We want a simple robot vacuum for people in flats who'd never bother with an app. It should be a round machine that sweeps, sucks and drags a dry cloth over hard floors in one pass. One button: press it and it goes, press again and everything stops. When it runs into a wall or a chair leg it has to find its own way out. It'll be sold under our label and built by a contract manufacturer, about 100,000 a year, so the top should look clean and it should go together the same way every time.

It has to get under sofas, so 90 mm tall at most, and no more than 360 mm across the body, soft bristles aside. Keep it under 1.3 kg with everything in the box. I want 90 minutes on a charge at about 0.15 m/s or better, drawing around 3.5 W while it runs. There's no dock: it charges overnight from any 5 V USB charger with a lead we supply.

It should pick up dust, hair, sand and small crumbs, and hold at least 0.25 litre, call it 0.1 kg, before it needs emptying. A round body misses corners, so it should sweep at least 15 mm past its own edge towards the front corners. It must pass over flat door strips 4 mm high. People should be able to empty it from above without turning it over, and clean the filter, change the cloth and replace the sweeping parts without tools.

# The design

**What the floor and the battery allow**

1. **Power decides the number of motors.** Useful suction needs a fan of about 0.6 A at 3.7 V, or 2.2 W. Of 3.5 W, that leaves 1.3 W for driving, steering and sweeping. Two wheel motors and two brush motors would get about 0.3 W each, and would need a bumper and a controller as well. I use one 1.2 W drive motor for all three jobs and one fan motor. Steering is then random, which suits one button and no app.

2. **One lithium 18650 cell.** The motors draw 0.35 + 0.6 = 0.95 A, so 1,500 mAh lasts 1.58 h. A linear charger at 0.3 A needs at least 5 h.

**A drive that turns away from walls by itself**

3. **Swivelling turret.** Both drive wheels are fast on one axle in a turret 100 mm ahead of centre. An upright shaft on the swivel axis drives them through bevel gears. A motor inside the turret would need wires that twist endlessly, so the motor stays on the base.

4. **Geometry makes it swing.** The bevel pair is 24:15, a step-up of 1.6. With wheels of 15 mm radius, spinning both tyres takes 1.6 × 15 = 24 mm times their total grip. If one tyre slips and the other rolls, the turret swings at 24 / (24 + 23) = 0.51 of the shaft's speed, 23 mm being half the track. That takes only 23 × 0.51 = 12 mm times the total grip, so a blocked robot swings.

5. **Torques.**
   - Turret load: 1.06 kg × 9.81 × 80/180 = 4.6 N with the weight over the middle. At a friction of 0.7, each tyre grips with 1.6 N.
   - Swivel: 12 mm × 3.2 N = 38 mN m needed. The motor gives 1 mN m rated and 3 stalled. Through 90:1 and four meshes at 90 % that is 59 and 177 mN m. The brushes take about 2 × 3 mN m × 130 / 78 = 10 mN m of it (estimate).
   - Axle: at most 59 / 1.6 × 0.9 = 33 mN m, or 2.2 N at the tyres; about 1.8 N with the brushes' share taken off. Straight running holds to about 1.6 N of drag, where one tyre starts to slip.
   - Speed: 7,000 / 90 × 1.6 = 124 rpm, or 0.195 m/s.

6. **Bearings.** The turret's neck turns in a bush 11.5 mm long, and a greased ring 41 mm across carries the weight. The turret also steadies the upright shaft over 6 mm just above its bevel gear, so tooth forces stay inside the turret. Plain bearings suffice at these speeds.

7. **Gears.** Meshing gears alternate acetal and PA6, since unlike plastics wear less on each other. At stall the last 12-tooth pinion sees 177 / 10 = 18 N, or about 18 / (3 × 0.5 × 0.3) = 40 MPa at the tooth's root (estimate), near the yield of moist PA6. The electronics cut both motors after a second above 0.66 A in the drive motor, too late for this peak: a wider face or a current limit has to be worked out.

**Sweeping from the same gearbox**

8. Two equal gears on top of the gearbox turn opposite ways. Round silicone belts lead from them at 2:1 to the brushes, which turn inward at 130 rpm. A jammed brush slips its belt. Each hub clicks on a 5 mm hexagon and pulls off by hand.

**Getting air through a bin in 80 mm**

9. **Stepped bin.** The fan's cover reaches 56 mm above the floor. A bin 48 mm deep on top of it would reach 104 mm, over the limit. The bin is therefore deep ahead of the fan and shallow above it.

10. **Lift-out, not a drawer.** A drawer would drag its air openings across the seals. Lifted from above, the bin presses straight down on two foam rings, held by ribs under the lid.

11. **Clean air through the fan.** Dust rises through a chimney and stays in the bin. The air passes the filter before the fan and leaves at the rear. At 2.5 l/s through about 4 cm² it rises at 6 m/s, enough for fine sand and small crumbs. A soft lip just behind the mouth stops what the air misses.

12. **Impeller.** It is 56 mm across at 9,000 rpm, a tip speed of 26 m/s. I expect 300 to 400 Pa, still to be tested.

**Cloth, lid and button**

13. Two loop-faced foam bars hold the cloth by a hook strip and are squeezed by 1 mm, for about 1 N on the floor (estimate). The lid snaps on two moulded trunnions and magnets hold it shut. The button sits straight on a latching switch, so a second press stops both motors.

**How the pieces are made**

- Shells, lid, button, outlet grille, ducts, axle cap, filter frame, clamp bar and strap: injection-moulded ABS, walls mostly 1.6 to 2.2 mm, with draft. Six bosses have 0.6 mm of play, so only the tapered lip centres the shells despite different shrinkage.
- Gears, gearbox halves, turret, wheels and spindles: moulded acetal or PA6. Bin, bin cover, impeller, brush hubs and cup: moulded PP. Tyres: moulded TPE.
- Shafts: cold-headed steel with upset collars, knurled under pressed gears. The collars or blind bores set each pressed gear's position.
- Scraper lip: cut from an extruded TPE profile.
- Seals, filter cloth, pads and mop pieces: die-cut.
- Button face: stamped aluminium. Board: two-layer FR4, with all parts on top.
- Bought: motors, cell, belts, bristle tufts, switch, jack, magnets, pins, connectors and charging lead. All 31 screws are 2.6 × 8; the idler gear's has a washer head.

**Wires**

Three leads run from the front board: two cores to each motor and three to the cell. The fan's and cell's leads lie in clips on the base. None crosses a moving joint.

**Order of assembly**

1. Build the gearbox and screw it on the turret well.
2. Fit the turret from below. Press its gear on the upright shaft with the upper end backed up, then add the axle and cap.
3. Snap in the rear wheels. Fit lip, clamp bar, mouth and seal.
4. Drop in the brush spindles and stretch on the belts.
5. Strap down the cell, then fit fan, board, plugs, button and outlet grille.
6. Close the shell with six screws from below. Add bin, lid, brushes and mop bars.
7. Pack the cloth, hook strip, lead and a cup that covers the drive.

For service, the bin, filter, cloth and brushes need no tools. The drive axle needs two screws undone.

**Check against the brief**

- Height 90 mm: met, 80 at the button.
- Width 360 mm: met, 320.
- Mass 1.3 kg: about 1.1 by estimate; to be weighed.
- 90 minutes: to be tested; 95 by calculation, with a new, full cell, which is a thin margin that ageing uses up: the cell needs more capacity.
- 3.5 W: met by calculation, 0.95 A × 3.7 V.
- 0.15 m/s: met by calculation, 0.195.
- Overnight USB charge: met by calculation for USB-A chargers, 5 h plus the final taper. Missed for chargers with only USB-C sockets: the box needs a second lead or an adapter for them.
- 0.25 litre and 0.1 kg: met, about 0.3 litre below the chimney's lip.
- 15 mm past the edge: met towards the front corners, 21. Straight along a side wall the bristles stop 10 mm short of it.
- 4 mm strips: lowest rigid edge is 5.5 above the floor, but square edges are a miss by calculation. From rest the rear wheels need 5.8 N × 10.2 / 11 = 5.4 N of pull, and the turret swings away at 1.6 N; climbing with a run-up is to be tested. The drive wheels don't climb from rest either: that takes a friction of 10.2 / 11 = 0.93, and they have 0.7. Before release, wheels, grip and drive must change so that it passes such strips; a stronger motor alone would only make a tyre slip. What has to be worked out is how large the wheels can be, which tyres grip enough, and how the turret can stay straight on a strip yet still swing at a wall.
- Finding a way out: to be tested; by calculation the torque suffices on hard floors: 38 mN m for the swing, 10 for the brushes and about 5 for the greased ring (estimate) make 53, against 59 rated and 177 at stall.
- Pick-up: to be tested. Rice-sized grains will hardly rise, nor will 1 mm sand, which falls at about 7 m/s: a narrower bore or a stronger fan has to be worked out.
- One button, emptying from above: met.
- Clean top: met, the case screws are underneath.
- Tool-free care: met for bin, filter and cloth; the brushes' pull-off force is to be tested.
- 100,000 a year: the processes suit it.
- Same assembly every time: missed. The two motor plugs fit each other's sockets, so one needs another connector. The magnets can be glued in the wrong way round, so they need a jig that sets their polarity.

It doesn't sense stairs, so they'd have to be blocked off, and a fall could hurt someone below. Before release it needs floor sensors, tested at stair edges, that stop both motors before a wheel goes over; their current comes out of the thin run-time margin. The turret also drives the robot backwards, so any wheel can reach the edge first: how many sensors that takes, where they sit and how far the robot rolls on have to be worked out. Neither this change nor the one for the 4 mm strips is in the model yet: it still has the wheels, grip and drive described above, and no floor sensors.

Still open: the chimney has no flap, so dust can fall out if the robot is turned over, as it is to change the cloth or brushes. It needs a flap, unless the buyer agrees to emptying the bin first. The lid's snap legs strain by about 2 % (estimate), slightly more than ABS fully recovers from, so they must become thinner or their barbs smaller. A push of about 4.5 N at the open lid's edge should spring it off, and it clicks back on.

design.py (build123d, millimetres) builds the pieces and their assembly, and ends with product, the parts list, where each made piece names the folder of its shop programs. Its other words: bodies: what moves as one, the first standing still; joins: how the copies of a body hold; joints: a tree, each at 0 in the pose drawn; stops: copies that meet at the end of a range; couples: gears, screws, belts and cables; followers: pushed along until they touch; rolls: how it runs on the floor; cables: drawn only; order: each copy with the way it comes from, and how far; show: about six seconds of the product at work; along: threaded on before the wire is fixed; pushed: stays until it is moved on; in_place: wound, tied or threaded where it sits; limbs: a latch, tab or flap that bends as part of its piece; yearly: how many are made in a year; spec: the ratings, loads, sizes and flows of such a product; lead: screwed in along its way; drives: what moves each axis; tools: tool points with their payload. Part 1 of 3:

FILE: design.py
"""Round floor robot with a swivel drive: sweeps, sucks and dry-mops. The front (button) is +x, the left is +y."""
import math

from build123d import *

# ---- Moulding and fits
DRAFT, RIB_DRAFT, SHUT_OFF = 1.0, 0.6, 3  # the last where the mould's halves shut on each other
WALL, SHELL_WALL, THIN, RIB = 2.0, 2.2, 1.6, 1.2
INSIDE, OUTSIDE = 0.5, 1.5  # radii of the corners between walls, as shares of the wall
GATE_SINK = 0.6  # depth of a pocket that takes a gate's vestige
PLAY, JOURNAL, KNURL_GRIP, PUSH_GRIP, LEAD_IN = 0.2, 0.12, 0.08, 0.04, 0.3
SCREW_D, SCREW_L, PILOT_D, PILOT_L, CLEAR_D, BOSS_D, EAR_D = 2.6, 8, 2.0, 7.5, 2.9, 6.0, 8.0  # thread-forming screws

# ---- Outside
BODY_R, HEIGHT = 160, 80
RING_Z, DECK_Z, CHANNEL_Z = 79, 77, 75
DECK_R, RING_IN_R, RING_OUT_R, RING_SLOPE = 140.5, 148.5, 156.3, 24
GAP_W, GAP_R, GAP_FLARE, GAP_BLEND = 7.5, 155.7, 20, 2
BUTTON_X, BUTTON_D, BULGE_R, BULGE_BLEND = 144.5, 17, 11, 15
LID_FRONT, LID_CORNER, LID_REAR, LID_FRONT_Y, LID_CORNER_Y, LID_GAP = 66, -68.5, -116, 112, 96, 0.7
FINGER_X, FINGER_IN_Y, FINGER_OUT_Y = -127.5, 22, 15.5
CUP_D, CUP_H, CUP_WALL, CUP_AT = 75, 35, 1.2, (13, -80.5)
CLOTH, CLOTH_AT, CLOTH_TURN = (70, 124, 1), (56.5, 84), 6
STRIP, STRIP_AT, STRIP_TURN = (33, 116, 1), (29, 84), 13
CORD_D, HANK_AT = 3, (103, 68)
BASE_Z, SEAM_Z, LIP_H, LIP_TAPER, BILGE_R, GAP_END_Z = 9, 40, 2.5, 4, 10, 46  # side and underside; the tapered lip leads the shells together
FLOOR_Z, UNDER_Z = BASE_Z + WALL, DECK_Z - SHELL_WALL
CASE_SCREW_R, CASE_SCREW_ANGLES, TOWER_Z = 134, (24, 90, 146, -146, -90, -24), 60
TOWER_PLAY = 0.6  # round the shell's bosses and the case screws: the lip centres the shells, whose shrinkage differs by up to 0.4 across the towers
GRILLE_W, GRILLE_Z0, GRILLE_Z1, GRILLE_FLANGE, GRILLE_SEAT_R = 80, 26, 56, 3, 157.4
VENT_X, VENT_YS, LABEL_AT = -143, (-16.5, -5.5, 5.5, 16.5), (-30, -95)
PATCH, PATCH_X, PATCH_RIM_Z = (6, STRIP[1], 8), -50, 8.2  # loop-faced foam of 2 kPa above both edges of the hook strip; strip and cloth squeeze it by 1 and bear on the floor with 1 N
PATCH_XS = [PATCH_X + s * (STRIP[0] - PATCH[0]) / 2 for s in (1, -1)]

# ---- Lid, bin and air way
RECESS_Z, TROUGH_X, TROUGH_Z, LID_RIB = 72, 55.3, 62.8, 1.1
HINGE_X, HINGE_Z, TRUNNION_D, LID_OPEN, STOP_YS = 57.5, 72.4, 3.6, 100, (62, 73, 109)
KNUCKLE_Y, KNUCKLE_L, KNUCKLE_LEG, KNUCKLE_BARB, KNUCKLE_TIP_Z, KNUCKLE_PLAY = 93, 20, 1.1, 0.25, 71.2, 0.3
MAGNET_D, MAGNET_H, MAGNET_X, MAGNET_Y, MAGNET_GAP = 6, 2, -102.5, 22, 1.4
WELL_REAR, WELL_STEP, WELL_FRONT, WELL_W, WELL_CORNER, REAR_CORNER, SHELF_Z = -92, -14, 53, 154, 20, 40, 58.5
BIN_GAP, BIN_WALL, BIN_Z, CHIMNEY_Z, BIN_GATE_X = 0.6, 1.5, 23.5, 63, 8
WELL_Z = BIN_Z - PLAY
CATCH_W, CATCH_T, CATCH_BARB, COVER_CATCH_Z = 8, 1.1, 1.0, 65.5  # the cover's three hooks
GRIP_X, GRIP_BAR, GRIP_WELL, GRIP_Z = 6, 16, 24, 60  # two finger wells in the cover
FILTER_L, FILTER_W, FILTER_Z, FILTER_T = 56, 104, 65, 0.5
PRONG_W, PRONG_T, PRONG_BARB, PRONG_Z = 4, 0.8, 0.75, 58.9  # the filter's two hooks
SLOT_REAR, SLOT_SIDE, SLOT_FRONT, SLOT_Y, MOUTH_Z, MOUTH_WALL = 31, 39.5, 41.5, 35, 5.5, 1.4  # a bore of 4 cm2, in which the air rises at 6 m/s
MOUTH_SCREW = (35.5, 44)
MOUTH_FOAM, MOUTH_FOAM_SET, FAN_FOAM, FAN_FOAM_SET = 6, 4.4, 4, 2.7  # soft open-cell foam of 2 kPa, free and squeezed by about 30 %
FRAME_Z = BIN_Z - MOUTH_FOAM_SET - THIN
LIP_L, LIP_T, BAR_X, BAR_FRONT, BAR_YS = 80, 1.2, 16, 26.2, (-34, 0, 34)
LIP_X = SLOT_REAR - PLAY - LIP_T / 2

# ---- Fan
FAN_X, IMPELLER_R, VANES, EYE_D, CONE_R = -58, 28, 14, 37, 31
IMPELLER_Z, VANE_T, VANE_PATH = 45.2, 1.2, ((16.5, 0), (22, -37), (27.2, -61))  # swept back to 26 degrees: 2.5 l/s take the motor's 1.5 mN m
SCROLL_Z, SCROLL_TOP, DUCT_END = 37, 51.3, -92
DUCT_R = GRILLE_SEAT_R - THIN - PLAY
FAN_MOTOR_D, FAN_MOTOR_L, FAN_MOTOR_Z, FAN_SHAFT_OUT = 23.8, 27, 40.2, 9.5  # size 260 motor
SEAL_Z = SHELF_Z - FAN_FOAM_SET
FAN_FEET = ((12.5, 46), (15, -40), (-33, -24))  # from the fan's axis
FAN_BOSSES = ((33, 33), (32, -29.5), (-21, -35), (-52, 45.5))

# ---- Drive
TURRET_X, WELL_D, WELL_ROOF, BUSH_D, BUSH_Z, NECK_D = 100, 79, 34, 12, 45.5, 8
WELL_TOP = WELL_ROOF + WALL
TURRET_D, TURRET_Z, BOX_R, BOX_Y, BOX_CORNER, CAP_SCREW_X = 60, 31, 21, 15.5, 3.3, 16.5
THRUST_R, STEADY_Z = 20.5, 27  # the ring that carries the robot, and the foot of the turret's bearing for the upright shaft
WHEEL_D, RIM_D, TYRE_W, TYRE_STRETCH, HUB_L, TRACK, TREADS = 30, 22, 12, 0.6, 14.6, 46, 28
AXLE_Z, AXLE_D, AXLE_L, PIN_D = WHEEL_D / 2, 3, 58, 2
SEAT_D, SEAT_Y, SEAT_END, COLLAR_D, COLLAR_H = 3.5, 7.2, 12.7, 4.8, 0.9  # the axle gear's seat, and the collars on which gears are pressed home
REAR_X, REAR_Y, REAR_PIN_L, CLIP_ROOT, CLIP_T, BARB_Z, PIN_BARB = -80, 92, 40, 10.3, 1.45, 13.6, 0.75
MODULE, PINION, WHEEL, OUTPUT, PULLEY_TEETH, SHIFT, BACKLASH, FACE = 0.5, 12, 36, 40, 28, 0.25, 0.12, 3
BEVEL_MODULE, TURRET_TEETH, AXLE_TEETH = 0.8, 24, 15
SPLIT_Z, GEARBOX_ROOF, MOTOR_BACK, MOTOR_L, MOTOR_H, MOTOR_BOSS_D, MOTOR_SHAFT_OUT = 45.5, 56, 15.5, 25, 15, 6.15, 7.5  # size 130 motor
WHEEL2_Z, WHEEL3_Z, OUTPUT_Z, PULLEY_GEAR_Z, BELT_Z = 44.3, 48, 51.7, 58.6, 63.6
HUB_Z, HUB3_Z, HUB_D, GEAR_PIN_L = 39.8, 43.2, 4.2, 18
UPRIGHT_Z, UPRIGHT_L, PULLEY_SHAFT_Z, PULLEY_SHAFT_L, SMALL_COLLAR_D, SMALL_COLLAR_H = 21.5, 36, 38, 24, 3.2, 0.6
OUTPUT_FOOT = BUSH_Z + THIN + 2 * PLAY + COLLAR_H
GEARBOX_SCREWS = ((8, 18.7), (-19.2, -46), (16.2, -46))  # from the turret's axis
GEARBOX_FEET = ((-19.5, -28), (21, -31.5), (-8, 19.5))

# ---- Side brushes
BRUSH_X, BRUSH_Y, BRUSH_R, TUFTS, TUFT_D, TUFT_DROOP = 82, 92, 58, 6, 2.5, 17
RECESS_D, BRUSH_ROOF, BRUSH_TOWER_Z, SPINDLE_D, HEX_AF = 50, 19, 60, 8, 5
BRUSH_HUB_D, BRUSH_HUB_Z, TUFT_ROOT, TUFT_HOLE = 30, 6, (8, 11), 2.4
NECK_Z, HEX_Z, CATCH_Z, CATCH_D, BARB, BARB_BACK, SLIT = 17.8, 14.8, 9.2, 4.4, 0.45, 60, 2  # the hub clicks on two prongs under the hexagon
BELT_D, SMALL_PULLEY_D, LARGE_PULLEY_D = 1.5, 10.5, 21

# ---- Electrics
CELL_X, CELL_Y, CELL_Z, CELL_D, CELL_L = -126, -24, 20.6, 18.4, 68  # 18650 pack; it lifts out beside the duct
STRAP_SPAN, STRAP_Z, CELL_PAD = 30, 31.8, (16, 10, 3)  # the foam pad is squeezed to 2
BOARD_REAR, BOARD_R, BOARD_Y, BOARD_Z, BOARD_T, BOARD_SCREW = 126, 156.3, 39, 54.4, 1.6, (129.5, 20)
BOARD_TOP = BOARD_Z + BOARD_T
SWITCH, STROKE, LATCHED, SPARE_STROKE, PLUNGER_Z = 8.5, 2.5, 1.5, 0.5, 70
JACK_AT, JACK_Z, LAMP_AT, LAMP_Z = (155.2, 18), 4, (150.5, -14), 3
CELL_SOCKET, DRIVE_SOCKET, FAN_SOCKET, SOCKET_PITCH, PLUG_H = (137, 35), (133, -35), (144, -35), 2, 8  # JST PH
JACK_PINS, JACK_DRILL = ((-10.5, 0), (-6.5, 0), (-8.5, -3.3)), 1.5  # centre pin, sleeve and break contact
WIRE_D, WIRE_Y, CLIP_XS = 1.2, 61, (70, 20, -25)


# ---- Features that many pieces share
def lean(height, angle=DRAFT):
    return abs(height) * math.tan(math.radians(angle))


def polar(radius, angle, about=(0, 0)):
    return (about[0] + radius * math.cos(math.radians(angle)), about[1] + radius * math.sin(math.radians(angle)))


def bearing(a, b):
    return math.degrees(math.atan2(b[1] - a[1], b[0] - a[0]))


def both(x, y):
    return [(x, y), (x, -y)]


def outline(*corners):
    """A polygon; a third number rounds that corner."""
    if sum(a[0] * b[1] - b[0] * a[1] for a, b in zip(corners, corners[1:] + corners[:1])) < 0:
        corners = corners[::-1]
    with BuildSketch() as plan:
        Polygon(*[c[:2] for c in corners], align=None)
        for x, y, radius in (c for c in corners if len(c) > 2):
            fillet(plan.vertices().sort_by_distance((x, y, 0))[0], radius)
    return plan.sketch


def oblong(x0, x1, width, radius=0):
    corner = (radius,) if radius else ()
    return outline(*[(x, y, *corner) for x, y in ((x0, -width / 2), (x1, -width / 2), (x1, width / 2), (x0, width / 2))])


def grown(sketch, amount):
    with BuildSketch() as plan:
        add(sketch)
        offset(amount=amount, mode=Mode.REPLACE)
    return plan.sketch


def turned(*profile):
    """A profile of (radius, height) revolved about z."""
    with BuildPart() as solid:
        revolve(Plane.XZ * outline(*profile), Axis.Z)
    return solid.part


def drafted(sketch, root, tip, angle=DRAFT):
    """The sketch at the height root, narrowing toward the height tip."""
    way = (0, 0, math.copysign(1, tip - root))
    with BuildPart() as solid:
        extrude(Pos(0, 0, root) * sketch, abs(tip - root), dir=way, clean=False)
        if angle:
            draft(solid.faces().group_by(Axis.Z)[1], Plane((0, 0, root), z_dir=way), angle)
    return solid.part


def dished(sketch, root, tip, radius, angle=DRAFT):
    """A drafted body whose edges at the tip are rounded."""
    with BuildPart() as solid:
        add(drafted(sketch, root, tip, angle))
        fillet(solid.edges().group_by(Axis.Z)[-1 if tip > root else 0], radius)
    return solid.part


def flat_at(part, z):
    """The largest level face at this height."""
    return part.faces().filter_by(Plane.XY).filter_by_position(Axis.Z, z - 0.01, z + 0.01).sort_by(SortBy.AREA)[-1]


def roots(part, z):
    """The edges along which walls and posts stand on the floor at this height."""
    return [edge for wire in flat_at(part, z).inner_wires() for edge in wire.edges()]


def edge_at(part, *point):
    """The edge nearest to this point; a fillet runs on from it along all that joins it smoothly."""
    near = part.edges().filter_by(lambda edge: all(low - WALL < v < high + WALL for v, low, high in zip(point, edge.bounding_box().min, edge.bounding_box().max)))
    return near.sort_by(lambda edge: edge.distance_to(point))[0]


def post(d, root, tip, angle=RIB_DRAFT):
    """A round post or core pin, d across at its tip."""
    return turned((0, root), (d / 2 + lean(tip - root, angle), root), (d / 2, tip), (0, tip))


def footed(d, root, tip, radius):
    """A post that is rounded into the floor on which it stands."""
    wide, sunk = d / 2 + lean(tip - root, RIB_DRAFT), root - math.copysign(PLAY, tip - root)
    return turned((0, sunk), (wide + radius + 0.05, sunk), (wide + radius + 0.05, root), (wide, root, radius), (d / 2, tip), (0, tip))


def bore(d, mouth, end, angle=0, lead=LEAD_IN):
    """A cored hole with a lead-in at its mouth."""
    wide, way = d / 2 + lean(end - mouth, angle), math.copysign(lead, end - mouth)
    return turned((0, mouth), (wide + lead, mouth), (wide, mouth + way), (d / 2, end), (0, end))


def pilot(mouth, end):
    """The cored hole for a thread-forming screw."""
    return bore(PILOT_D + 0.06 - 2 * lean(end - mouth, RIB_DRAFT), mouth, end, RIB_DRAFT)


def boss_holes(mouth, back):
    """A tall boss has a short pilot, and is cored from its back."""
    way = math.copysign(1, back - mouth)
    return [pilot(mouth, mouth + way * PILOT_L), post(3.2, back, mouth + way * (PILOT_L + 1.5))]


def rib(x0, x1, root, tip, t=RIB):
    """A rib along x, t thick at its tip."""
    more = lean(tip - root, RIB_DRAFT)
    return drafted(oblong(x0 - more, x1 + more, t + 2 * more), root, tip, RIB_DRAFT)


def rod(d, a, b):
    a, b = Vector(a), Vector(b)
    return Solid.make_cylinder(d / 2, (b - a).length, Plane(a, z_dir=b - a))


def along_y(profile, y0, y1):
    """A profile of (x, z) extruded from y0 to y1."""
    with BuildPart() as solid:
        extrude(Plane.XZ.offset(-y0) * outline(*profile), abs(y1 - y0), dir=(0, y1 - y0, 0))
    return solid.part


def hood(length, width, root, tip, radius, side):
    """A drafted box whose two cross edges at the tip are rounded by radius, and its arches by side."""
    with BuildPart() as solid:
        add(drafted(oblong(-length / 2, length / 2, width), root, tip))
        fillet(solid.edges().group_by(Axis.Z)[-1 if tip > root else 0].filter_by(Axis.Y), radius)
        fillet(solid.edges().group_by(Axis.Z)[-1 if tip > root else 0].filter_by(Axis.X), side)
    return solid.part


def ears(places, middle, width, root, tip):
    """Flat lugs from each screw in to the wall that lies toward middle(place)."""
    return [Pos(*p) * Rot(0, 0, bearing(p, middle(p))) * drafted(outline((-width / 2, -width / 2, width / 2 - 0.1), (6.5, -width / 2), (6.5, width / 2), (-width / 2, width / 2, width / 2 - 0.1)), root, tip) for p in places]


def tapered(profile, width, root):
    """A profile of (x, z), width across at the height root; its sides lean in below, as the steel that forms a barb must."""
    top, foot = max(z for _, z in profile), min(z for _, z in profile)
    with BuildPart() as solid:
        add(along_y(profile, -width, width))
        add(drafted(oblong(-width, width, width + 2 * lean(top - root, SHUT_OFF)), top, foot, SHUT_OFF), mode=Mode.INTERSECT)
    return solid.part


def hook(width, t, barb, root, catch):
    """A sprung leg that hangs from root. Its barb points to -x, with the tip at x = 0 and z = catch; it slopes 30 degrees to go on and 45 to come off."""
    foot = catch - 0.2 - lean(barb, 60)
    return tapered([(0, catch), (barb, catch + barb), (barb + lean(root - catch - barb, RIB_DRAFT), root), (barb + t + lean(root - foot, RIB_DRAFT), root),
                    (barb + t, foot), (barb, foot), (0, catch - 0.2)], width, root)


def hook_window(width, barb, root, catch):
    """The opening above a hook, through which the mould forms its barb."""
    top = root + BIN_WALL
    return tapered([(-0.3, catch), (0, catch), (barb, catch + barb), (barb + lean(top - catch - barb, RIB_DRAFT), top), (-0.3 - lean(top - catch, SHUT_OFF), top)], width, root)


# ---- Gear teeth: involute, 20 degrees
def half_tooth(teeth, module, shift, radius):
    """Half the angle that a tooth takes at this radius, in degrees."""
    alpha, pitch = math.radians(20), module * teeth / 2
    roll = math.acos(min(pitch * math.cos(alpha) / radius, 1))
    thick = module * (math.pi / 2 + 2 * shift * math.tan(alpha)) - BACKLASH / 2
    return math.degrees(thick / (2 * pitch) + math.tan(alpha) - alpha - math.tan(roll) + roll)


def spur(teeth, shift=0):
    """The outline of a spur gear with a tooth on +x."""
    pitch = MODULE * teeth / 2
    root, foot, tip = pitch + MODULE * (shift - 1.25), pitch * math.cos(math.radians(20)), pitch + MODULE * (shift + (0.9 if teeth == PINION else 1))
    flank = [(r, half_tooth(teeth, MODULE, shift, r)) for r in (root, foot, (foot + tip) / 2, tip)]
    edges = []
    for at in (360 * k / teeth for k in range(teeth)):
        up, down = [polar(r, at - a) for r, a in flank], [polar(r, at + a) for r, a in flank[::-1]]
        edges += [Edge.make_line(*up[:2]), Edge.make_three_point_arc(*up[1:]), Edge.make_line(up[-1], down[0]), Edge.make_three_point_arc(*down[:3]),
                  Edge.make_line(*down[2:]), Edge.make_line(down[-1], polar(root, at + 360 / teeth - flank[0][1]))]
    return Face(Wire(edges))


def bevel(teeth, mate, module, face, back):
    """A straight bevel gear under its apex at the origin, with a tooth on +x and its back at z = -back."""
    radius, depth = module * teeth / 2, module * mate / 2
    cone = math.hypot(radius, depth)
    sin, cos, toe = radius / cone, depth / cone, 1 - face / cone
    heel = lambda h: (radius + h * module * cos, h * module * sin - depth)
    tip, dish = heel(0.9), heel(-1.35)

    def gap(z):
        side = [(heel(h)[0] * z / heel(h)[1], 180 / teeth - half_tooth(teeth / cos, module, 0, radius / cos + h * module) / cos) for h in (-1.2, -0.2, 0.4, 1)]
        return [(*p, z) for p in (*[polar(r, -a) for r, a in side], (heel(1.5)[0] * z / heel(1.5)[1], 0), *[polar(r, a) for r, a in side[::-1]])]

    small, large = gap(tip[1] * toe * 0.9), gap(-back - 0.2)
    flanks = [(small[k - 1], small[k], large[k], large[k - 1]) for k in range(len(small))]
    cutter = Solid(Shell([Face(Wire.make_polygon(corners)) for corners in (small, large, *flanks)])).fix()
    with BuildPart() as gear:
        add(turned((0, -back), (tip[0] + lean(back + tip[1]), -back), tip, (tip[0] * toe, tip[1] * toe), (dish[0] * toe, dish[1] * toe), (0, dish[1] * toe)))
        with PolarLocations(0, teeth, 180 / teeth):
            add(cutter, mode=Mode.SUBTRACT)
    return gear.part


def meshed(at, turn, teeth, mate_at, mate_teeth):
    """The angle at which the mate's teeth stand in this gear's gaps."""
    way = bearing(at, mate_at)
    return way + 180 + 180 / mate_teeth - (turn - way) * teeth / mate_teeth


# ---- Places that follow from the sizes; the gears' are from the turret's axis
PULLEY_Y, STAGE = MODULE * PULLEY_TEETH / 2, MODULE * (PINION + WHEEL) / 2
GEAR3 = (math.sqrt((MODULE * (PINION + OUTPUT) / 2) ** 2 - PULLEY_Y ** 2), -PULLEY_Y)
IDLER = (GEAR3[0], PULLEY_Y)
GEAR2 = polar(STAGE, -110, GEAR3)
GEAR1 = polar(STAGE, -135, GEAR2)
MOTOR_Y = GEAR1[1] - MOTOR_BACK
CASE_SCREWS = [polar(CASE_SCREW_R, a) for a in CASE_SCREW_ANGLES]
FRAME_SCREWS = [*[(BAR_X, y) for y in BAR_YS], *both(*MOUTH_SCREW)]
STRAP_SCREWS = [(CELL_X + s * STRAP_SPAN / 2, CELL_Y) for s in (-1, 1)]
SCOOPS = [((WELL_STEP + WELL_FRONT) / 2, WELL_W / 2, 90), ((WELL_STEP + WELL_FRONT) / 2, -WELL_W / 2, -90), (WELL_REAR, 0, 180)]  # on the well's wall, and the way out
STOP_X = polar(math.dist((HINGE_X, HINGE_Z), (LID_FRONT, DECK_Z - WALL)), bearing((HINGE_X, HINGE_Z), (LID_FRONT, DECK_Z - WALL)) - LID_OPEN, (HINGE_X, HINGE_Z))[0]  # the open lid's lower edge
BARB_TIP_Z = CATCH_Z - 0.05 - lean(BARB + PLAY / 2, 90 - BARB_BACK)
BELT_SPAN = math.dist((TURRET_X + IDLER[0], IDLER[1]), (BRUSH_X, BRUSH_Y))


def lid_plan(more=0, corner=8, front_y=LID_FRONT_Y):
    with BuildSketch() as plan:
        with BuildLine():
            Polyline((LID_CORNER, -LID_CORNER_Y), (LID_FRONT, -front_y), (LID_FRONT, front_y), (LID_CORNER, LID_CORNER_Y))
            ThreePointArc((LID_CORNER, LID_CORNER_Y), (LID_REAR, 0), (LID_CORNER, -LID_CORNER_Y))
        make_face()
        fillet(plan.vertices().group_by(Axis.X)[0], corner)
        fillet(plan.vertices().group_by(Axis.X)[-1], 1.5)
    return grown(plan.sketch, more) if more else plan.sketch


def slot_plan(more=0):
    """The suction slot: straight at the rear, arched at the front."""
    plan = outline((SLOT_REAR, -SLOT_Y, 3), (SLOT_SIDE, -SLOT_Y, 3), (SLOT_FRONT, 0, 150), (SLOT_SIDE, SLOT_Y, 3), (SLOT_REAR, SLOT_Y, 3))
    return grown(plan, more) if more else plan


def well_plan(rear, more=0):
    side = [(rear - more, WELL_W / 2 + more, (REAR_CORNER if rear == WELL_REAR else WELL_CORNER) + more), (WELL_FRONT + more, WELL_W / 2 + more, WELL_CORNER + more)]
    return outline(*side, *[(x, -y, radius) for x, y, radius in side[::-1]])


def stepped_tub(more, top, shelf, bottom, radius, step_radius):
    """The bin's form, deep in front and shallow over the fan, with both floors' edges and the step between them rounded."""
    with BuildPart() as tub:
        add([dished(well_plan(rear, more), top, z, radius) for rear, z in ((WELL_REAR, shelf), (WELL_STEP, bottom))])
        fillet(edge_at(tub, WELL_STEP - more, 0, shelf), step_radius)
    return tub.part


def grille_notch(root, tip):
    """The opening for the outlet grille, cut from a shell's rim."""
    return drafted(oblong(-BODY_R - 5, -BODY_R + 9, GRILLE_W + 1 + 2 * lean(root - SEAM_Z, SHUT_OFF)), root, tip, SHUT_OFF)


def clip_places():
    """One at each end of each rear wheel's pin, with +y pointing away from the wheel."""
    return [Pos(*p) * Rot(0, 0, turn) for p in both(REAR_X, REAR_Y) for turn in (0, 180)]


def pin_block():
    """It thickens both sides of a wheel pocket round the pin."""
    return drafted(oblong(-5.8, 5.8, 2 * CLIP_ROOT + 0.4), BASE_Z, AXLE_Z + 3.5, SHUT_OFF)


def pin_seat():
    """The slot across a wheel pocket in which the pin bears."""
    return drafted(oblong(-1.63, 1.63, 2 * CLIP_ROOT + 1), BASE_Z, AXLE_Z + AXLE_D / 2, RIB_DRAFT)


def clip_window():
    """The opening in the floor in which a clip's two arms bend, and through which the mould forms their barbs."""
    near, far = CLIP_ROOT - 0.5, REAR_PIN_L / 2 + 0.4
    return Pos(0, (near + far) / 2) * drafted(oblong(-3.3 - CLIP_T, 3.3 + CLIP_T, far - near), BASE_Z, BARB_Z, SHUT_OFF)


def trunnion_windows():
    """Openings in the floor of the hinge trough, through which the mould forms the trunnions' lower halves."""
    root = TROUGH_Z - SHELL_WALL
    more = 0.1 + lean(HINGE_Z - root, SHUT_OFF)
    plan = oblong(-TRUNNION_D / 2 - more, TRUNNION_D / 2 + more, KNUCKLE_L + 2 * (KNUCKLE_PLAY + more))
    return [Pos(*at) * drafted(plan, root, HINGE_Z, SHUT_OFF) for at in both(HINGE_X, KNUCKLE_Y)]


def catch_places():
    """One in each finger scoop, on the bin's rim, with +x pointing outward."""
    return [Pos(x, y) * Rot(0, 0, way) * Pos(0.1 - BIN_GAP, 0) for x, y, way in SCOOPS]


def prong_places():
    """Two in the bin's air hole, with +x pointing inward."""
    return [Pos(FAN_X, 0) * Rot(0, 0, way) * Pos(-EYE_D / 2 - 0.4, 0) for way in (0, 180)]


def leg_places():
    """The barbs of the lid's four knuckle legs, with +x pointing away from the trunnion."""
    return [Pos(*at) * Rot(0, 0, way) * Pos(TRUNNION_D / 2 - KNUCKLE_BARB, 0) for at in both(HINGE_X, KNUCKLE_Y) for way in (0, 180)]


def recess_cutter(d, roof):
    """A round recess in the base's underside, d across at its roof, with both corners rounded."""
    mouth = d / 2 + lean(roof - BASE_Z)
    return turned((0, BASE_Z - 1), (mouth + 2 * WALL, BASE_Z - 1), (mouth + 2 * WALL, BASE_Z), (mouth, BASE_Z, OUTSIDE * WALL), (d / 2, roof, INSIDE * WALL), (0, roof))


def front_holes():
    """Side cores for the charging plug and the lamp."""
    return [Pos(0, at[1], BOARD_TOP + z) * Rot(0, 90, 0) * post(d, BODY_R + 10, BODY_R - 7, DRAFT) for at, z, d in ((JACK_AT, JACK_Z, 8.4), (LAMP_AT, LAMP_Z, 3))]


# ---- Shells
def make_base():
    foot_r, inside, outside = BODY_R - lean(SEAM_Z - BASE_Z), INSIDE * WALL, OUTSIDE * WALL
    with BuildPart() as wall_rib:
        add(rib(BODY_R - 5.5, BODY_R, FLOOR_Z, SEAM_Z - 1, 1))
        add(turned((0, BASE_Z + 1), (foot_r - 1, BASE_Z + 1, BILGE_R - 1), (BODY_R - 1.5, SEAM_Z), (0, SEAM_Z)), mode=Mode.INTERSECT)
    with BuildPart() as clip:
        arm = [(1.75, BASE_Z), (1.65 + CLIP_T, BASE_Z), (1.75 + CLIP_T, BARB_Z), (1.7 + CLIP_T, AXLE_Z), (1.7, AXLE_Z), (1.67, BARB_Z)]
        barb = [(1.9, BARB_Z - 3), (1.9, BARB_Z), (AXLE_D / 2 - PIN_BARB, BARB_Z), (AXLE_D / 2 - PIN_BARB + 0.02, BARB_Z - 0.6)]
        for profile, y0, y1 in ((arm, CLIP_ROOT - 0.6, REAR_PIN_L / 2 - 0.7), (barb, REAR_PIN_L / 2 - 3.2, REAR_PIN_L / 2 - 0.7)):
            add(along_y(profile, y0, y1))
        mirror(about=Plane.YZ)
    with BuildSketch() as fence:  # round the front and the ends of the mouth; the lip lies against its back
        add(slot_plan(WALL))
        add(oblong(SLOT_REAR + 0.8, BODY_R, BODY_R), mode=Mode.INTERSECT)
    side = [(LIP_X - 0.8, LIP_L / 2 + 0.5), (LIP_X + 1, LIP_L / 2 + 0.5), (LIP_X + 1, SLOT_Y + 0.45), (SLOT_SIDE + 0.45, SLOT_Y + 0.45, 3)]
    opening = outline(*side, (SLOT_FRONT + 0.45, 0, 150), *[(p[0], -p[1], *p[2:]) for p in side[::-1]])
    with BuildPart() as base:
        add(turned((0, BASE_Z), (foot_r, BASE_Z, BILGE_R), (BODY_R, SEAM_Z), (BODY_R - 1.15, SEAM_Z), (BODY_R - 1.15 - lean(LIP_H, LIP_TAPER), SEAM_Z + LIP_H),
                   (BODY_R - 2.15, SEAM_Z + LIP_H), (foot_r - 2.1, FLOOR_Z, BILGE_R - WALL), (0, FLOOR_Z)))

        # walls and posts, rounded at their roots: turret well with its bush and the board's posts, brush recesses and towers, wheel pockets, the mouth's fence, the fan motor's seat, screw bosses
        with Locations((TURRET_X, 0)):
            add([post(WELL_D + 2 * (WALL - lean(WELL_TOP - FLOOR_Z)), FLOOR_Z, WELL_TOP, DRAFT), post(BUSH_D, WELL_TOP, BUSH_Z)])
        with Locations(*both(*BOARD_SCREW)):
            add(post(BOSS_D, WELL_TOP, BOARD_Z))
        with Locations(*both(BRUSH_X, BRUSH_Y)):
            add(turned((0, FLOOR_Z - 1), (RECESS_D / 2 + WALL + 0.2, FLOOR_Z - 1), (RECESS_D / 2 + WALL, BRUSH_ROOF + WALL, outside), (0, BRUSH_ROOF + WALL)))
            add(post(SPINDLE_D + 3.2, BRUSH_ROOF + WALL, BRUSH_TOWER_Z))
        with Locations(*both(REAR_X, REAR_Y)):
            add(hood(WHEEL_D + 10, HUB_L + 5, FLOOR_Z, WHEEL_D + 4, 17, outside))
        add(drafted(fence.sketch, FLOOR_Z, FRAME_Z, RIB_DRAFT))
        with Locations((FAN_X, 0)):
            add(post(FAN_MOTOR_D + 3.6, FLOOR_Z, FLOOR_Z + 8))
            add([Pos(*p) * post(BOSS_D, FLOOR_Z, SCROLL_Z) for p in FAN_FEET])
        add([Pos(*p) * post(BOSS_D, FLOOR_Z, top) for places, top in ((FRAME_SCREWS, FRAME_Z), (STRAP_SCREWS, STRAP_Z)) for p in places])
        with Locations(*CASE_SCREWS):
            add(post(9.4, FLOOR_Z, TOWER_Z + 1.5))
        brush_roots = [edge_at(base, x - d / 2, y, z) for x, y in both(BRUSH_X, BRUSH_Y) for d, z in ((RECESS_D + 2 * WALL, FLOOR_Z), (SPINDLE_D + 2 * WALL, BRUSH_ROOF + WALL))]
        fillet([*roots(base, FLOOR_Z), *roots(base, WELL_TOP), *brush_roots], inside)

        with PolarLocations(0, 20, -142.5, 300):  # wall ribs
            add(wall_rib.part)
        add(grille_notch(SEAM_Z + 4, GRILLE_Z0 - PLAY), mode=Mode.SUBTRACT)
        with Locations(*both(0, GRILLE_W / 2 + 1.5)):  # ribs behind the grille
            add(rib(-149.4, -143, FLOOR_Z - 0.5, SCROLL_Z - 1))

        # the gearbox posts, the board's supports and the hollow of the turret well
        with Locations((TURRET_X, 0)):
            with Locations(*GEARBOX_FEET):
                add(post(BOSS_D, WELL_TOP, SPLIT_Z - WALL))
                add(pilot(SPLIT_Z - WALL, WELL_TOP), mode=Mode.SUBTRACT)
        with Locations(*both(*BOARD_SCREW)):
            add(boss_holes(BOARD_Z, WELL_ROOF), mode=Mode.SUBTRACT)
        add(rib(BUTTON_X - 7, BUTTON_X + 4, FLOOR_Z, BOARD_Z, 1))
        with Locations(*both(0, BOARD_Y - 9)):
            add(rib(BOARD_REAR + 1, BOARD_REAR + 16, FLOOR_Z, BOARD_Z, 1))
        with Locations((TURRET_X, 0)):
            add(recess_cutter(WELL_D - 2 * lean(WELL_ROOF - BASE_Z), WELL_ROOF), mode=Mode.SUBTRACT)
            add(bore(NECK_D + PLAY, WELL_ROOF, BUSH_Z, RIB_DRAFT), mode=Mode.SUBTRACT)

        # the hollows of the brush recesses and towers
        with Locations(*both(BRUSH_X, BRUSH_Y)):
            add(recess_cutter(RECESS_D, BRUSH_ROOF), mode=Mode.SUBTRACT)
            add(bore(SPINDLE_D + PLAY - 2 * lean(BRUSH_TOWER_Z - BRUSH_ROOF, RIB_DRAFT), BRUSH_TOWER_Z, BRUSH_ROOF, RIB_DRAFT), mode=Mode.SUBTRACT)

        # rear wheel pockets; each pin bears in the pocket's sides and snaps past two pairs of sprung arms
        with Locations(*both(REAR_X, REAR_Y)):
            add(pin_block())
            add(hood(WHEEL_D + 6, HUB_L + 1, BASE_Z, WHEEL_D + 2, 15, inside), mode=Mode.SUBTRACT)
        with Locations(*clip_places()):
            add(Pos(0, REAR_PIN_L / 2 + 1.2) * rib(-2.5, 2.5, FLOOR_Z, AXLE_Z + 1.5))
            add(clip_window(), mode=Mode.SUBTRACT)
            add(clip.part)
        with Locations(*both(REAR_X, REAR_Y)):
            add(pin_seat(), mode=Mode.SUBTRACT)

        # one opening for the mouth and the lip, and the pilots for the clamp bar and the mouth
        add([drafted(opening, FRAME_Z, BASE_Z, RIB_DRAFT), drafted(slot_plan(0.85), FRAME_Z, FRAME_Z - 0.6, 45)], mode=Mode.SUBTRACT)
        with Locations(*FRAME_SCREWS):
            add(pilot(FRAME_Z, FRAME_Z - PILOT_L), mode=Mode.SUBTRACT)

        # rims that locate the mop patches, the pad under the sprue, and the field for the rating label
        with Locations(*[(x, 0) for x in PATCH_XS]):
            add(drafted(oblong(-PATCH[0] / 2 - 1.8, PATCH[0] / 2 + 1.8, PATCH[1] + 3.6, 1.5), BASE_Z, PATCH_RIM_Z, 15))
            add(drafted(oblong(-PATCH[0] / 2 - 0.3, PATCH[0] / 2 + 0.3, PATCH[1] + 0.6), PATCH_RIM_Z, BASE_Z, 5), mode=Mode.SUBTRACT)
        add(post(EAR_D, BASE_Z, PATCH_RIM_Z, 45))
        with Locations(LABEL_AT):
            add(drafted(oblong(-14, 14, 44, 1.5), BASE_Z, BASE_Z + 0.3, 5), mode=Mode.SUBTRACT)

        # fan motor's seat, with a notch for its terminal block, and the fan's posts
        with Locations((FAN_X, 0)):
            add(bore(FAN_MOTOR_D + PLAY, FLOOR_Z + 8, FAN_MOTOR_Z - FAN_MOTOR_L, RIB_DRAFT), mode=Mode.SUBTRACT)
            add(turned((0, FLOOR_Z), (FAN_MOTOR_D / 2 - 1, FLOOR_Z, inside), (FAN_MOTOR_D / 2 - 0.95, FAN_MOTOR_Z - FAN_MOTOR_L), (0, FAN_MOTOR_Z - FAN_MOTOR_L)), mode=Mode.SUBTRACT)
            add(Pos(0, -FAN_MOTOR_D / 2) * drafted(oblong(-4.3, 4.3, 8), FLOOR_Z + 8, FLOOR_Z), mode=Mode.SUBTRACT)
            with Locations(*FAN_FEET):
                with PolarLocations(0, 2, 0, 180):
                    add(rib(-5.5, 5.5, FLOOR_Z, SCROLL_Z - 9, 1))
                add(boss_holes(SCROLL_Z, BASE_Z), mode=Mode.SUBTRACT)

        # cell cradle with two buttresses at each end, strap posts and vents
        with Locations((CELL_X, CELL_Y)):
            with Locations(*both(0, CELL_L / 2 - 14)):
                add(rib(-CELL_D / 2 - 2, CELL_D / 2 + 2, FLOOR_Z, CELL_Z - 2, THIN))
            add(rod(CELL_D + 0.6, (0, -CELL_L / 2, CELL_Z + 0.3), (0, CELL_L / 2, CELL_Z + 0.3)), mode=Mode.SUBTRACT)
            with Locations(*both(0, CELL_L / 2 + 1.2)):
                add(rib(-5.5, 5.5, FLOOR_Z, CELL_Z - 4, THIN))
            with GridLocations(11, CELL_L + 9.5, 2, 2):
                add(Rot(0, 0, 90) * rib(-4.5, 4.5, FLOOR_Z, CELL_Z + 3))
        with Locations(*STRAP_SCREWS):
            add(boss_holes(STRAP_Z, BASE_Z), mode=Mode.SUBTRACT)
        with Locations(*[(VENT_X, y) for y in VENT_YS]):
            add(drafted(oblong(-4.5, 4.5, 6, 1), BASE_Z, FLOOR_Z, 0), mode=Mode.SUBTRACT)

        # clips that pinch the wires, and the holes in the case screws' towers
        with Locations(*[p for x in CLIP_XS for p in both(x, WIRE_Y)]):
            with Locations(*both(0, (WIRE_D + RIB) / 2 - 0.05)):
                add(rib(-2, 2, FLOOR_Z, FLOOR_Z + 5.5))
        with Locations(*CASE_SCREWS):
            add(bore(BOSS_D + TOWER_PLAY, TOWER_Z + 1.5, TOWER_Z, DRAFT), mode=Mode.SUBTRACT)
            add(bore(5.8, BASE_Z, TOWER_Z - WALL, RIB_DRAFT), mode=Mode.SUBTRACT)
            add(post(SCREW_D + TOWER_PLAY, TOWER_Z - WALL, TOWER_Z, 0), mode=Mode.SUBTRACT)
    return base.part

def make_upper_shell():
    top_r, under_ring, under_channel = BODY_R - lean(RING_Z - SEAM_Z, RIB_DRAFT), RING_Z - SHELL_WALL, CHANNEL_Z - SHELL_WALL
    under_recess, under_trough, trough_back = RECESS_Z - SHELL_WALL, TROUGH_Z - SHELL_WALL, TROUGH_X - 2 * SHELL_WALL
    inside, outside, scoops = INSIDE * SHELL_WALL, OUTSIDE * SHELL_WALL, [scoop[:2] for scoop in SCOOPS]
    finger = outline((LID_REAR + 12, -FINGER_IN_Y, 4.5), (LID_REAR + 12, FINGER_IN_Y, 4.5), (FINGER_X, FINGER_OUT_Y, 4.5), (FINGER_X, -FINGER_OUT_Y, 4.5))
    with BuildSketch() as dish:  # all that the ring encloses; the ring bulges round the button
        Circle(RING_IN_R)
        with Locations((BUTTON_X, 0)):
            Circle(BULGE_R, mode=Mode.SUBTRACT)
        fillet([v for v in dish.vertices() if abs(v.Y) > 1], BULGE_BLEND)
    with BuildSketch() as hollow:  # under the bulge
        add(oblong(BUTTON_X - 3, RING_IN_R + 3.5, 42))
        add(grown(dish.sketch, 1.3), mode=Mode.SUBTRACT)
    with BuildSketch() as channel:  # it runs out through two gaps, where the ring's ends are rounded
        add(dish.sketch)
        Rectangle(GAP_W + 2 * lean(RING_Z - CHANNEL_Z, RING_SLOPE), 2 * BODY_R + 20)
        fillet([v for v in channel.vertices() if abs(v.X) < GAP_W and abs(v.Y) < RING_IN_R], GAP_BLEND)
    with BuildPart() as room:  # the inside, less what stands behind the gaps and their grooves
        add(turned((0, SEAM_Z), (BODY_R - 1, SEAM_Z), (BODY_R - 1 - lean(LIP_H + 0.3, LIP_TAPER), SEAM_Z + LIP_H + 0.3), (BODY_R - SHELL_WALL, SEAM_Z + LIP_H + 0.3),
                   (top_r - SHELL_WALL, CHANNEL_Z + 0.7, inside), (RING_OUT_R - 0.7, under_ring, inside), (RING_IN_R + 1.5, under_ring, inside), (RING_IN_R - 0.3, under_channel),
                   (DECK_R - 1, under_channel), (DECK_R - 2, UNDER_Z, inside), (0, UNDER_Z)))
        with PolarLocations(0, 2, 90):
            add(drafted(oblong(RING_IN_R - 3, BODY_R, GAP_W + 8.2), RING_Z, under_channel), mode=Mode.SUBTRACT)
            add(drafted(oblong(GAP_R - SHELL_WALL - 0.3, BODY_R, GAP_W + 5.4), CHANNEL_Z - 1, GAP_END_Z - WALL, RIB_DRAFT), mode=Mode.SUBTRACT)
        fillet([edge_at(room, *p, TOWER_Z) for s in (1, -1) for p in both(s * (GAP_W / 2 + 2.5), BODY_R - 2.5)], inside)
    with BuildPart() as recess:  # for the lid, with a trough in which its front edge swings down
        plan = Pos(0.15, 0) * lid_plan(LID_GAP + 0.2, front_y=LID_FRONT_Y + 0.3)
        add(drafted(plan, DECK_Z, TROUGH_Z, RIB_DRAFT))
        back = [(-BODY_R, BODY_R), (TROUGH_X - WALL, BODY_R), (TROUGH_X - WALL, WELL_W / 2 + 3), (TROUGH_X, WELL_W / 2)]
        add(drafted(outline(*back, *[(x, -y) for x, y in back[::-1]]), TROUGH_Z, DECK_Z, RIB_DRAFT), mode=Mode.SUBTRACT)
        fillet(recess.edges().group_by(Axis.Z)[0], inside)
        add(dished(plan, DECK_Z, RECESS_Z, inside, RIB_DRAFT))
    with BuildPart() as tray:  # the walls behind the recess and the trough
        plan = Pos(0.15, 0) * lid_plan(LID_GAP + SHELL_WALL + 0.3, front_y=LID_FRONT_Y + 0.3)
        with BuildSketch() as trough:
            add(plan)
            add(oblong(trough_back, BODY_R, 2 * BODY_R), mode=Mode.INTERSECT)
            fillet(trough.vertices().group_by(Axis.X)[0], outside + 0.3)
        with BuildSketch() as pan:
            add([plan, grown(finger, 1)])
            fillet([pan.vertices().sort_by_distance((*p, 0))[0] for p in both(LID_REAR, FINGER_IN_Y)], outside)
        add([dished(pan.sketch, UNDER_Z, under_recess, outside), dished(trough.sketch, UNDER_Z, under_trough, outside)])
        fillet(edge_at(tray, trough_back, 0, under_recess), inside)
    with BuildPart() as well:  # the walls behind the bin well, its finger scoops and the magnets, on a patch of the recess's floor
        add(drafted(lid_plan(-2), RECESS_Z, under_recess, 0))
        add(stepped_tub(SHELL_WALL, RECESS_Z, SHELF_Z - SHELL_WALL, WELL_Z - SHELL_WALL, outside, inside))
        with Locations(*scoops):
            add(turned((0, RECESS_Z - 1), (16, RECESS_Z - 1), (14.5, SHELF_Z - 0.7, 9), (0, SHELF_Z - 0.7)))
        with Locations(*both(MAGNET_X, MAGNET_Y)):
            add(post(MAGNET_D + 3, RECESS_Z - 1, RECESS_Z - MAGNET_GAP / 2 - MAGNET_H - THIN))
        fillet(roots(well, under_recess), inside)
    with BuildPart() as dip:  # the finger recess
        add(drafted(finger, DECK_Z, RECESS_Z, 25))
        fillet(dip.edges().group_by(Axis.Z)[0], 1.5)
    with BuildPart() as shell:
        add(post(2 * BODY_R + 40, SEAM_Z, RING_Z, 0))
        add(drafted(channel.sketch, RING_Z, CHANNEL_Z, RING_SLOPE), mode=Mode.SUBTRACT)
        fillet(shell.faces().sort_by(Axis.Z)[-1].inner_wires()[0].edges(), 1)
        add(turned((0, SEAM_Z), (BODY_R, SEAM_Z), (top_r, DECK_Z, 1.2), (RING_OUT_R, RING_Z, 2), (0, RING_Z)), mode=Mode.INTERSECT)
        add(turned((0, CHANNEL_Z), (DECK_R + 0.5, CHANNEL_Z), (DECK_R + 0.2, DECK_Z, 0.6), (0, DECK_Z)))
        add(room.part, mode=Mode.SUBTRACT)

        # the gaps run on down the side as flared grooves
        wide = GAP_W / 2 + lean(BODY_R + 3 - GAP_R, GAP_FLARE)
        with PolarLocations(0, 2, 90):
            add(drafted(outline((GAP_R, 0.1 + GAP_W / 2), (GAP_R, -0.1 - GAP_W / 2), (BODY_R + 3, -wide), (BODY_R + 3, wide)), HEIGHT, GAP_END_Z, RIB_DRAFT), mode=Mode.SUBTRACT)

        # the button's sleeve
        sleeve_z = PLUNGER_Z + 2 + SPARE_STROKE
        add(drafted(hollow.sketch, under_channel - 0.5, under_ring), mode=Mode.SUBTRACT)
        with Locations((BUTTON_X, 0)):
            add(post(BUTTON_D + 4, RING_Z - 1.5, sleeve_z))
            add(turned((0, sleeve_z), (BUTTON_D / 2 + 0.6, sleeve_z), (BUTTON_D / 2 + 0.5, RING_Z - 1), (BUTTON_D / 2 + 1.1, RING_Z), (0, RING_Z)), mode=Mode.SUBTRACT)

        # lid recess and finger recess
        add(tray.part)
        fillet(roots(shell, UNDER_Z), inside)
        add(well.part)
        well_front = WELL_FRONT + SHELL_WALL - lean(RECESS_Z - under_trough)
        add(along_y([(well_front - 1, TROUGH_Z - 1), (well_front + WALL, TROUGH_Z - 1), (well_front + WALL, under_trough), (well_front, under_trough, inside),
                     (well_front - lean(WALL), under_trough - WALL), (well_front - 1, under_trough - WALL)], WELL_CORNER - WELL_W / 2, WELL_W / 2 - WELL_CORNER))  # rounds the corner under the trough
        add(dip.part, mode=Mode.SUBTRACT)
        fillet(shell.faces().filter_by(Plane.XY).filter_by_position(Axis.Z, DECK_Z - 0.01, DECK_Z + 0.01).sort_by(SortBy.AREA)[-1].inner_wires()[0].edges(), 1)
        add(recess.part, mode=Mode.SUBTRACT)
        add(stepped_tub(0, RECESS_Z, SHELF_Z, WELL_Z, inside, outside), mode=Mode.SUBTRACT)
        with Locations(*scoops):
            add(turned((0, RECESS_Z), (14, RECESS_Z), (12.5, SHELF_Z + 1.5, 7), (0, SHELF_Z + 1.5)), mode=Mode.SUBTRACT)
        with Locations((FAN_X, 0)):  # the well is shut but for the two seals' holes
            add(post(EYE_D + 15, SHELF_Z, SHELF_Z - SHELL_WALL, 0), mode=Mode.SUBTRACT)
        add(drafted(slot_plan(4), WELL_Z, WELL_Z - SHELL_WALL), mode=Mode.SUBTRACT)
        add(Pos(BIN_GATE_X, 0) * post(5, WELL_Z, WELL_Z - GATE_SINK, 30), mode=Mode.SUBTRACT)  # room for the vestige of the bin's gate
        with Locations(*FRAME_SCREWS):  # room for the screws' heads under the well's floor
            add(post(BOSS_D, WELL_Z - SHELL_WALL, WELL_Z - THIN, 30), mode=Mode.SUBTRACT)
        with Locations(*both(MAGNET_X, MAGNET_Y)):
            add(bore(MAGNET_D + 0.1, RECESS_Z, RECESS_Z - MAGNET_GAP / 2 - MAGNET_H), mode=Mode.SUBTRACT)

        # the lid's trunnions, each between two cheeks that bear the shut lid and stop the open one
        span = KNUCKLE_L / 2 + KNUCKLE_PLAY + WALL / 2
        with Locations(*both(0, KNUCKLE_Y - span), *both(0, KNUCKLE_Y + span)):
            add(rib(TROUGH_X - 3, STOP_X - 0.1, TROUGH_Z, DECK_Z - WALL - PLAY, WALL))
        with Locations(*[p for y in STOP_YS for p in both(0, y)]):  # lower ribs that share the stop's load
            add(rib(TROUGH_X - WALL - 0.1, STOP_X - 0.1, TROUGH_Z, TROUGH_Z + 4, THIN))
        add(trunnion_windows(), mode=Mode.SUBTRACT)
        with Locations(*both(HINGE_X, KNUCKLE_Y)):
            add(rod(TRUNNION_D, (0, -span, HINGE_Z), (0, span, HINGE_Z)))

        # screw bosses, rings that keep the brush spindles down, and openings in the side
        with Locations(*CASE_SCREWS):
            add(footed(BOSS_D, UNDER_Z, TOWER_Z, inside / 2))
            add(pilot(TOWER_Z, UNDER_Z), mode=Mode.SUBTRACT)
        with Locations(*both(BRUSH_X, BRUSH_Y)):
            add(footed(SPINDLE_D, UNDER_Z, BELT_Z + 2.5, inside / 2))
            add(post(SPINDLE_D - 2.6, BELT_Z + 2.5, UNDER_Z), mode=Mode.SUBTRACT)
        add(grille_notch(SEAM_Z - 1, GRILLE_Z1 + PLAY), mode=Mode.SUBTRACT)
        with Locations(*both(0, GRILLE_W / 2 + 1.5)):
            add(rib(-149.4, -143, under_ring, GRILLE_Z1 - 4, 1))
        add(front_holes(), mode=Mode.SUBTRACT)
    return shell.part


def make_lid():
    under, inner, tip = DECK_Z - WALL, (TRUNNION_D + PLAY) / 2, TRUNNION_D / 2 - KNUCKLE_BARB
    with BuildPart() as knuckle:  # two barbed legs that snap on a trunnion, and a pad between them
        leg = [(inner, under), (inner, HINGE_Z - 0.5), (tip, KNUCKLE_TIP_Z), (tip + 0.01, KNUCKLE_TIP_Z - 0.25), (inner + 0.3, HINGE_Z - 2.5), (inner + KNUCKLE_LEG - 0.06, HINGE_Z - 2.5), (inner + KNUCKLE_LEG, under)]
        add(along_y(leg, -KNUCKLE_L / 2, KNUCKLE_L / 2))
        mirror(about=Plane.YZ)
        add(drafted(oblong(-LID_RIB / 2, LID_RIB / 2, KNUCKLE_L), under, HINGE_Z + inner))
        add(drafted(oblong(-4, 4, KNUCKLE_L), under, HINGE_Z - 3, RIB_DRAFT), mode=Mode.INTERSECT)
    with BuildPart() as rim:  # a thin rib on which the shut lid lies
        add(drafted(lid_plan(-3.5), under, RECESS_Z, RIB_DRAFT))
        add(drafted(lid_plan(-3.5 - LID_RIB), RECESS_Z, under, RIB_DRAFT), mode=Mode.SUBTRACT)
        add(drafted(oblong(-BODY_R, TROUGH_X - 5, 2 * BODY_R), under, RECESS_Z), mode=Mode.INTERSECT)
    with BuildPart() as lid:
        add(drafted(lid_plan(), under, DECK_Z))
        fillet(lid.edges().group_by(Axis.Z)[-1], 1.2)
        add(rim.part)
        # ribs that hold the bin down, one that stiffens the hinge's edge, the knuckles and the magnets' cups
        with Locations((FAN_X, 0), (SLOT_SIDE, 0)):
            add(Rot(0, 0, 90) * rib(-WELL_W / 2 + 6, WELL_W / 2 - 6, under, RECESS_Z + BIN_WALL, LID_RIB))
        with Locations((HINGE_X, 0)):
            add(Rot(0, 0, 90) * rib(-WELL_W / 2 - 2.5, WELL_W / 2 + 2.5, under, HINGE_Z - 1.8, LID_RIB))
        with Locations(*both(HINGE_X, KNUCKLE_Y)):
            add(knuckle.part)
        with Locations(*both(MAGNET_X, MAGNET_Y)):
            seat = RECESS_Z + MAGNET_GAP / 2 + MAGNET_H
            add(post(MAGNET_D + 0.2 + 2 * LID_RIB, under, RECESS_Z + PLAY))
            add([bore(MAGNET_D + 0.1, RECESS_Z + PLAY, seat), post(MAGNET_D - 1, seat, under)], mode=Mode.SUBTRACT)
    return lid.part


def make_button():
    top, flange, foot = HEIGHT - 0.5, PLUNGER_Z + 2, BOARD_TOP + SWITCH + STROKE + SPARE_STROKE
    with BuildPart() as button:
        add(turned((0, top), (BUTTON_D / 2, top), (BUTTON_D / 2 + 0.1, flange), (BUTTON_D / 2 + 1.5, flange), (BUTTON_D / 2 + 1.5, flange - 1.4),
                   (BUTTON_D / 2 - 1.3, flange - 1.4), (BUTTON_D / 2 - 1.45, top - 1.5), (0, top - 1.5)))
        add(post(BOSS_D, top - 1.5, foot))  # stem with a socket for the switch's plunger
        add(drafted(oblong(-1.48, 1.48, 2.46), foot, PLUNGER_Z, 0), mode=Mode.SUBTRACT)
        add(post(PILOT_D, PLUNGER_Z, top - 1.5), mode=Mode.SUBTRACT)
    return button.part


def make_button_face():
    with BuildPart() as face:
        with BuildSketch():
            Circle(BUTTON_D / 2)
        extrude(amount=0.5)
    return face.part


def make_grille():
    high, middle = GRILLE_Z1 - GRILLE_Z0, (GRILLE_Z0 + GRILLE_Z1) / 2
    across = Plane.YZ.shift_origin((0, 0, middle)).offset(-BODY_R - 2)
    with BuildPart() as grille:
        for inner, outer, more, mode in ((GRILLE_SEAT_R, BODY_R - 0.1, 0, Mode.ADD), (GRILLE_SEAT_R - THIN, GRILLE_SEAT_R, GRILLE_FLANGE, Mode.ADD), (GRILLE_SEAT_R - 3, BODY_R - WALL, -THIN, Mode.SUBTRACT)):
            wide, tall = GRILLE_W / 2 + more, high / 2 + more
            end = [(wide - lean(tall, SHUT_OFF), -tall, 1), (wide, 0), (wide - lean(tall, SHUT_OFF), tall, 1)]  # its ends lean as the shells' notches do
            with BuildPart(mode=mode):
                extrude(across * outline(*end, *[(-p[0], -p[1], *p[2:]) for p in end]), 20)
                add(turned((inner, 0), (outer, 0), (outer, HEIGHT), (inner, HEIGHT)), mode=Mode.INTERSECT)
        with BuildSketch(across):
            with GridLocations(4.8, 8.6, 15, 3):
                SlotOverall(6.8, 3.2, rotation=90)
        extrude(amount=20, mode=Mode.SUBTRACT)
    return grille.part


# ---- Gearbox, about the turret's axis
def gearbox_plan(more=0):
    """The drafted rear wall bears on the edges of the motor's can, and so keeps the pinion in mesh."""
    left, right, end = GEAR1[0] - 13.4, GEAR1[0] + 13.4, MOTOR_Y - MOTOR_L - THIN - lean(MOTOR_H / 2)
    plan = outline((left, end, 3), (right, end, 3), (right, -36, 6), (24, -22, 10), (24, 14.5, 12), (left, 14.5, 12))
    return grown(plan, more) if more else plan


def gearbox_rooms(floor):
    """The gears' room and the motor's in one half of the gearbox, with the wall between them that carries the motor's nose."""
    with BuildSketch() as plan:
        add(gearbox_plan(-THIN))
        with Locations((GEAR1[0], MOTOR_Y + 0.9)):
            Rectangle(40, 1.4, mode=Mode.SUBTRACT)
        fillet(plan.vertices().filter_by_position(Axis.Y, MOTOR_Y, MOTOR_Y + WALL), RIB)
    return [dished(room, SPLIT_Z, floor, INSIDE * THIN) for room in plan.faces()]


def ear_roots(part, places, z):
    """The edges at this height along which the lugs meet the gearbox's wall."""
    return [edge_at(part, *polar(EAR_D / 2 + PLAY, bearing(p, gearbox_middle(p)), p), z) for p in places]


def gearbox_middle(place):
    return (GEAR1[0], place[1]) if place[1] < -40 or place[0] < -15 else (place[0], 0) if place[1] > 0 else GEAR2


def motor_seats():
    """Round seats for the motor's two bearing bosses, and the slot for its terminals."""
    x, rear = GEAR1[0], MOTOR_Y - MOTOR_L
    return [rod(MOTOR_BOSS_D + 0.05, (x, MOTOR_Y, SPLIT_Z), (x, MOTOR_Y + 2.2, SPLIT_Z)), rod(10.1, (x, rear + 0.1, SPLIT_Z), (x, rear - 4, SPLIT_Z)),
            Pos(x, rear - 1.95) * drafted(oblong(-9, 9, 4.1), SPLIT_Z - 1.4, SPLIT_Z + 1.4, 0)]


def make_gearbox_case():
    floor = WELL_TOP + THIN
    with BuildPart() as case:
        add(dished(gearbox_plan(), SPLIT_Z, WELL_TOP, OUTSIDE * THIN))
        add(ears(GEARBOX_FEET, gearbox_middle, EAR_D, SPLIT_Z, SPLIT_Z - WALL))
        fillet(ear_roots(case, GEARBOX_FEET, SPLIT_Z - WALL), INSIDE * THIN)
        add(ears(GEARBOX_SCREWS, gearbox_middle, 3, SPLIT_Z, WELL_TOP + 0.5))
        with Locations(*GEARBOX_SCREWS):
            add(post(BOSS_D, SPLIT_Z, WELL_TOP + 0.1))
            add(pilot(SPLIT_Z, floor), mode=Mode.SUBTRACT)
        with Locations(*GEARBOX_FEET):
            add(post(CLEAR_D, SPLIT_Z, SPLIT_Z - WALL, 0), mode=Mode.SUBTRACT)
        add(gearbox_rooms(floor), mode=Mode.SUBTRACT)
        with Locations(*[(GEAR1[0], MOTOR_Y - y) for y in (5, MOTOR_L - 7)]):
            add(rib(-6, 6, floor, SPLIT_Z - MOTOR_H / 2))
        add(motor_seats(), mode=Mode.SUBTRACT)
        add(footed(BUSH_D + 3.4, floor, BUSH_Z + PLAY + THIN, INSIDE * THIN))  # cap that pilots on the base's bush
        add(bore(BUSH_D + PLAY, WELL_TOP, BUSH_Z + PLAY, DRAFT, lead=0.7), mode=Mode.SUBTRACT)
        add(bore(AXLE_D + JOURNAL, BUSH_Z + PLAY + THIN, BUSH_Z + PLAY), mode=Mode.SUBTRACT)
        with Locations(GEAR1, GEAR2):  # the gears stand on these posts
            add(footed(5, floor, HUB_Z, INSIDE * THIN))
            add(bore(PIN_D - PUSH_GRIP, HUB_Z, floor - 0.6), mode=Mode.SUBTRACT)
        with Locations(GEAR3):
            add(footed(5, floor, HUB3_Z - PLAY, INSIDE * THIN))
            add(bore(PIN_D + JOURNAL, HUB3_Z - PLAY, floor), mode=Mode.SUBTRACT)
    return case.part


def make_gearbox_cover():
    top = GEARBOX_ROOF + THIN
    with BuildPart() as cover:
        add(dished(gearbox_plan(), SPLIT_Z, top, OUTSIDE * THIN))
        add(ears(GEARBOX_SCREWS, gearbox_middle, EAR_D, SPLIT_Z, SPLIT_Z + WALL))
        fillet(ear_roots(cover, GEARBOX_SCREWS, SPLIT_Z + WALL), INSIDE * THIN)
        with Locations(*GEARBOX_SCREWS):
            add(post(CLEAR_D, SPLIT_Z, SPLIT_Z + WALL, 0), mode=Mode.SUBTRACT)
        add(gearbox_rooms(GEARBOX_ROOF), mode=Mode.SUBTRACT)
        with Locations(*[(GEAR1[0], MOTOR_Y - y) for y in (5, MOTOR_L - 7)]):
            add(rib(-6, 6, GEARBOX_ROOF, SPLIT_Z + MOTOR_H / 2))
        add(motor_seats(), mode=Mode.SUBTRACT)
        for at, gear_top in ((GEAR1, WHEEL2_Z + FACE + PLAY), (GEAR2, WHEEL3_Z + FACE + 0.5)):
            with Locations(at):
                add(footed(4.6, GEARBOX_ROOF, gear_top + PLAY, INSIDE * THIN))
                add(bore(PIN_D + 0.1, gear_top + PLAY, GEARBOX_ROOF), mode=Mode.SUBTRACT)
        for at, d, gear_top in ((GEAR3, PIN_D, OUTPUT_Z + FACE + SMALL_COLLAR_H), ((0, 0), AXLE_D, OUTPUT_Z + FACE)):
            with Locations(at):
                add(post(d + 3.2, gear_top + PLAY, PULLEY_GEAR_Z - PLAY, 0))
                add(bore(d + JOURNAL, gear_top + PLAY, PULLEY_GEAR_Z - PLAY), mode=Mode.SUBTRACT)
        with Locations(IDLER):
            add(post(EAR_D, top, PULLEY_GEAR_Z - PLAY))
            add(post(2 * SCREW_D, top, BELT_Z + 2.2))
            add(pilot(BELT_Z + 2.2, top - 0.4), mode=Mode.SUBTRACT)
    return cover.part


def make_motor_pinion():
    back = MODULE * WHEEL / 2 + 0.6
    with BuildPart() as pinion:
        add(bevel(PINION, WHEEL, MODULE, 2.2, back))
        add(post(4.8, -back, -back - 3))
        add(bore(PIN_D - PUSH_GRIP, -back - 3, MOTOR_SHAFT_OUT - MOTOR_BACK), mode=Mode.SUBTRACT)  # blind: the shaft's end is the stop
    return pinion.part


def make_first_gear():
    back, top = SPLIT_Z - 4.6, WHEEL2_Z + FACE + PLAY
    with BuildPart() as gear:
        with Locations((0, 0, SPLIT_Z)):
            add(bevel(WHEEL, PINION, MODULE, 2.2, SPLIT_Z - back))
        add(drafted(spur(PINION, SHIFT), back + 1, top, 0))
        add(post(HUB_D, back, HUB_Z))
        add(bore(PIN_D + JOURNAL, HUB_Z, top), mode=Mode.SUBTRACT)
    return gear.part
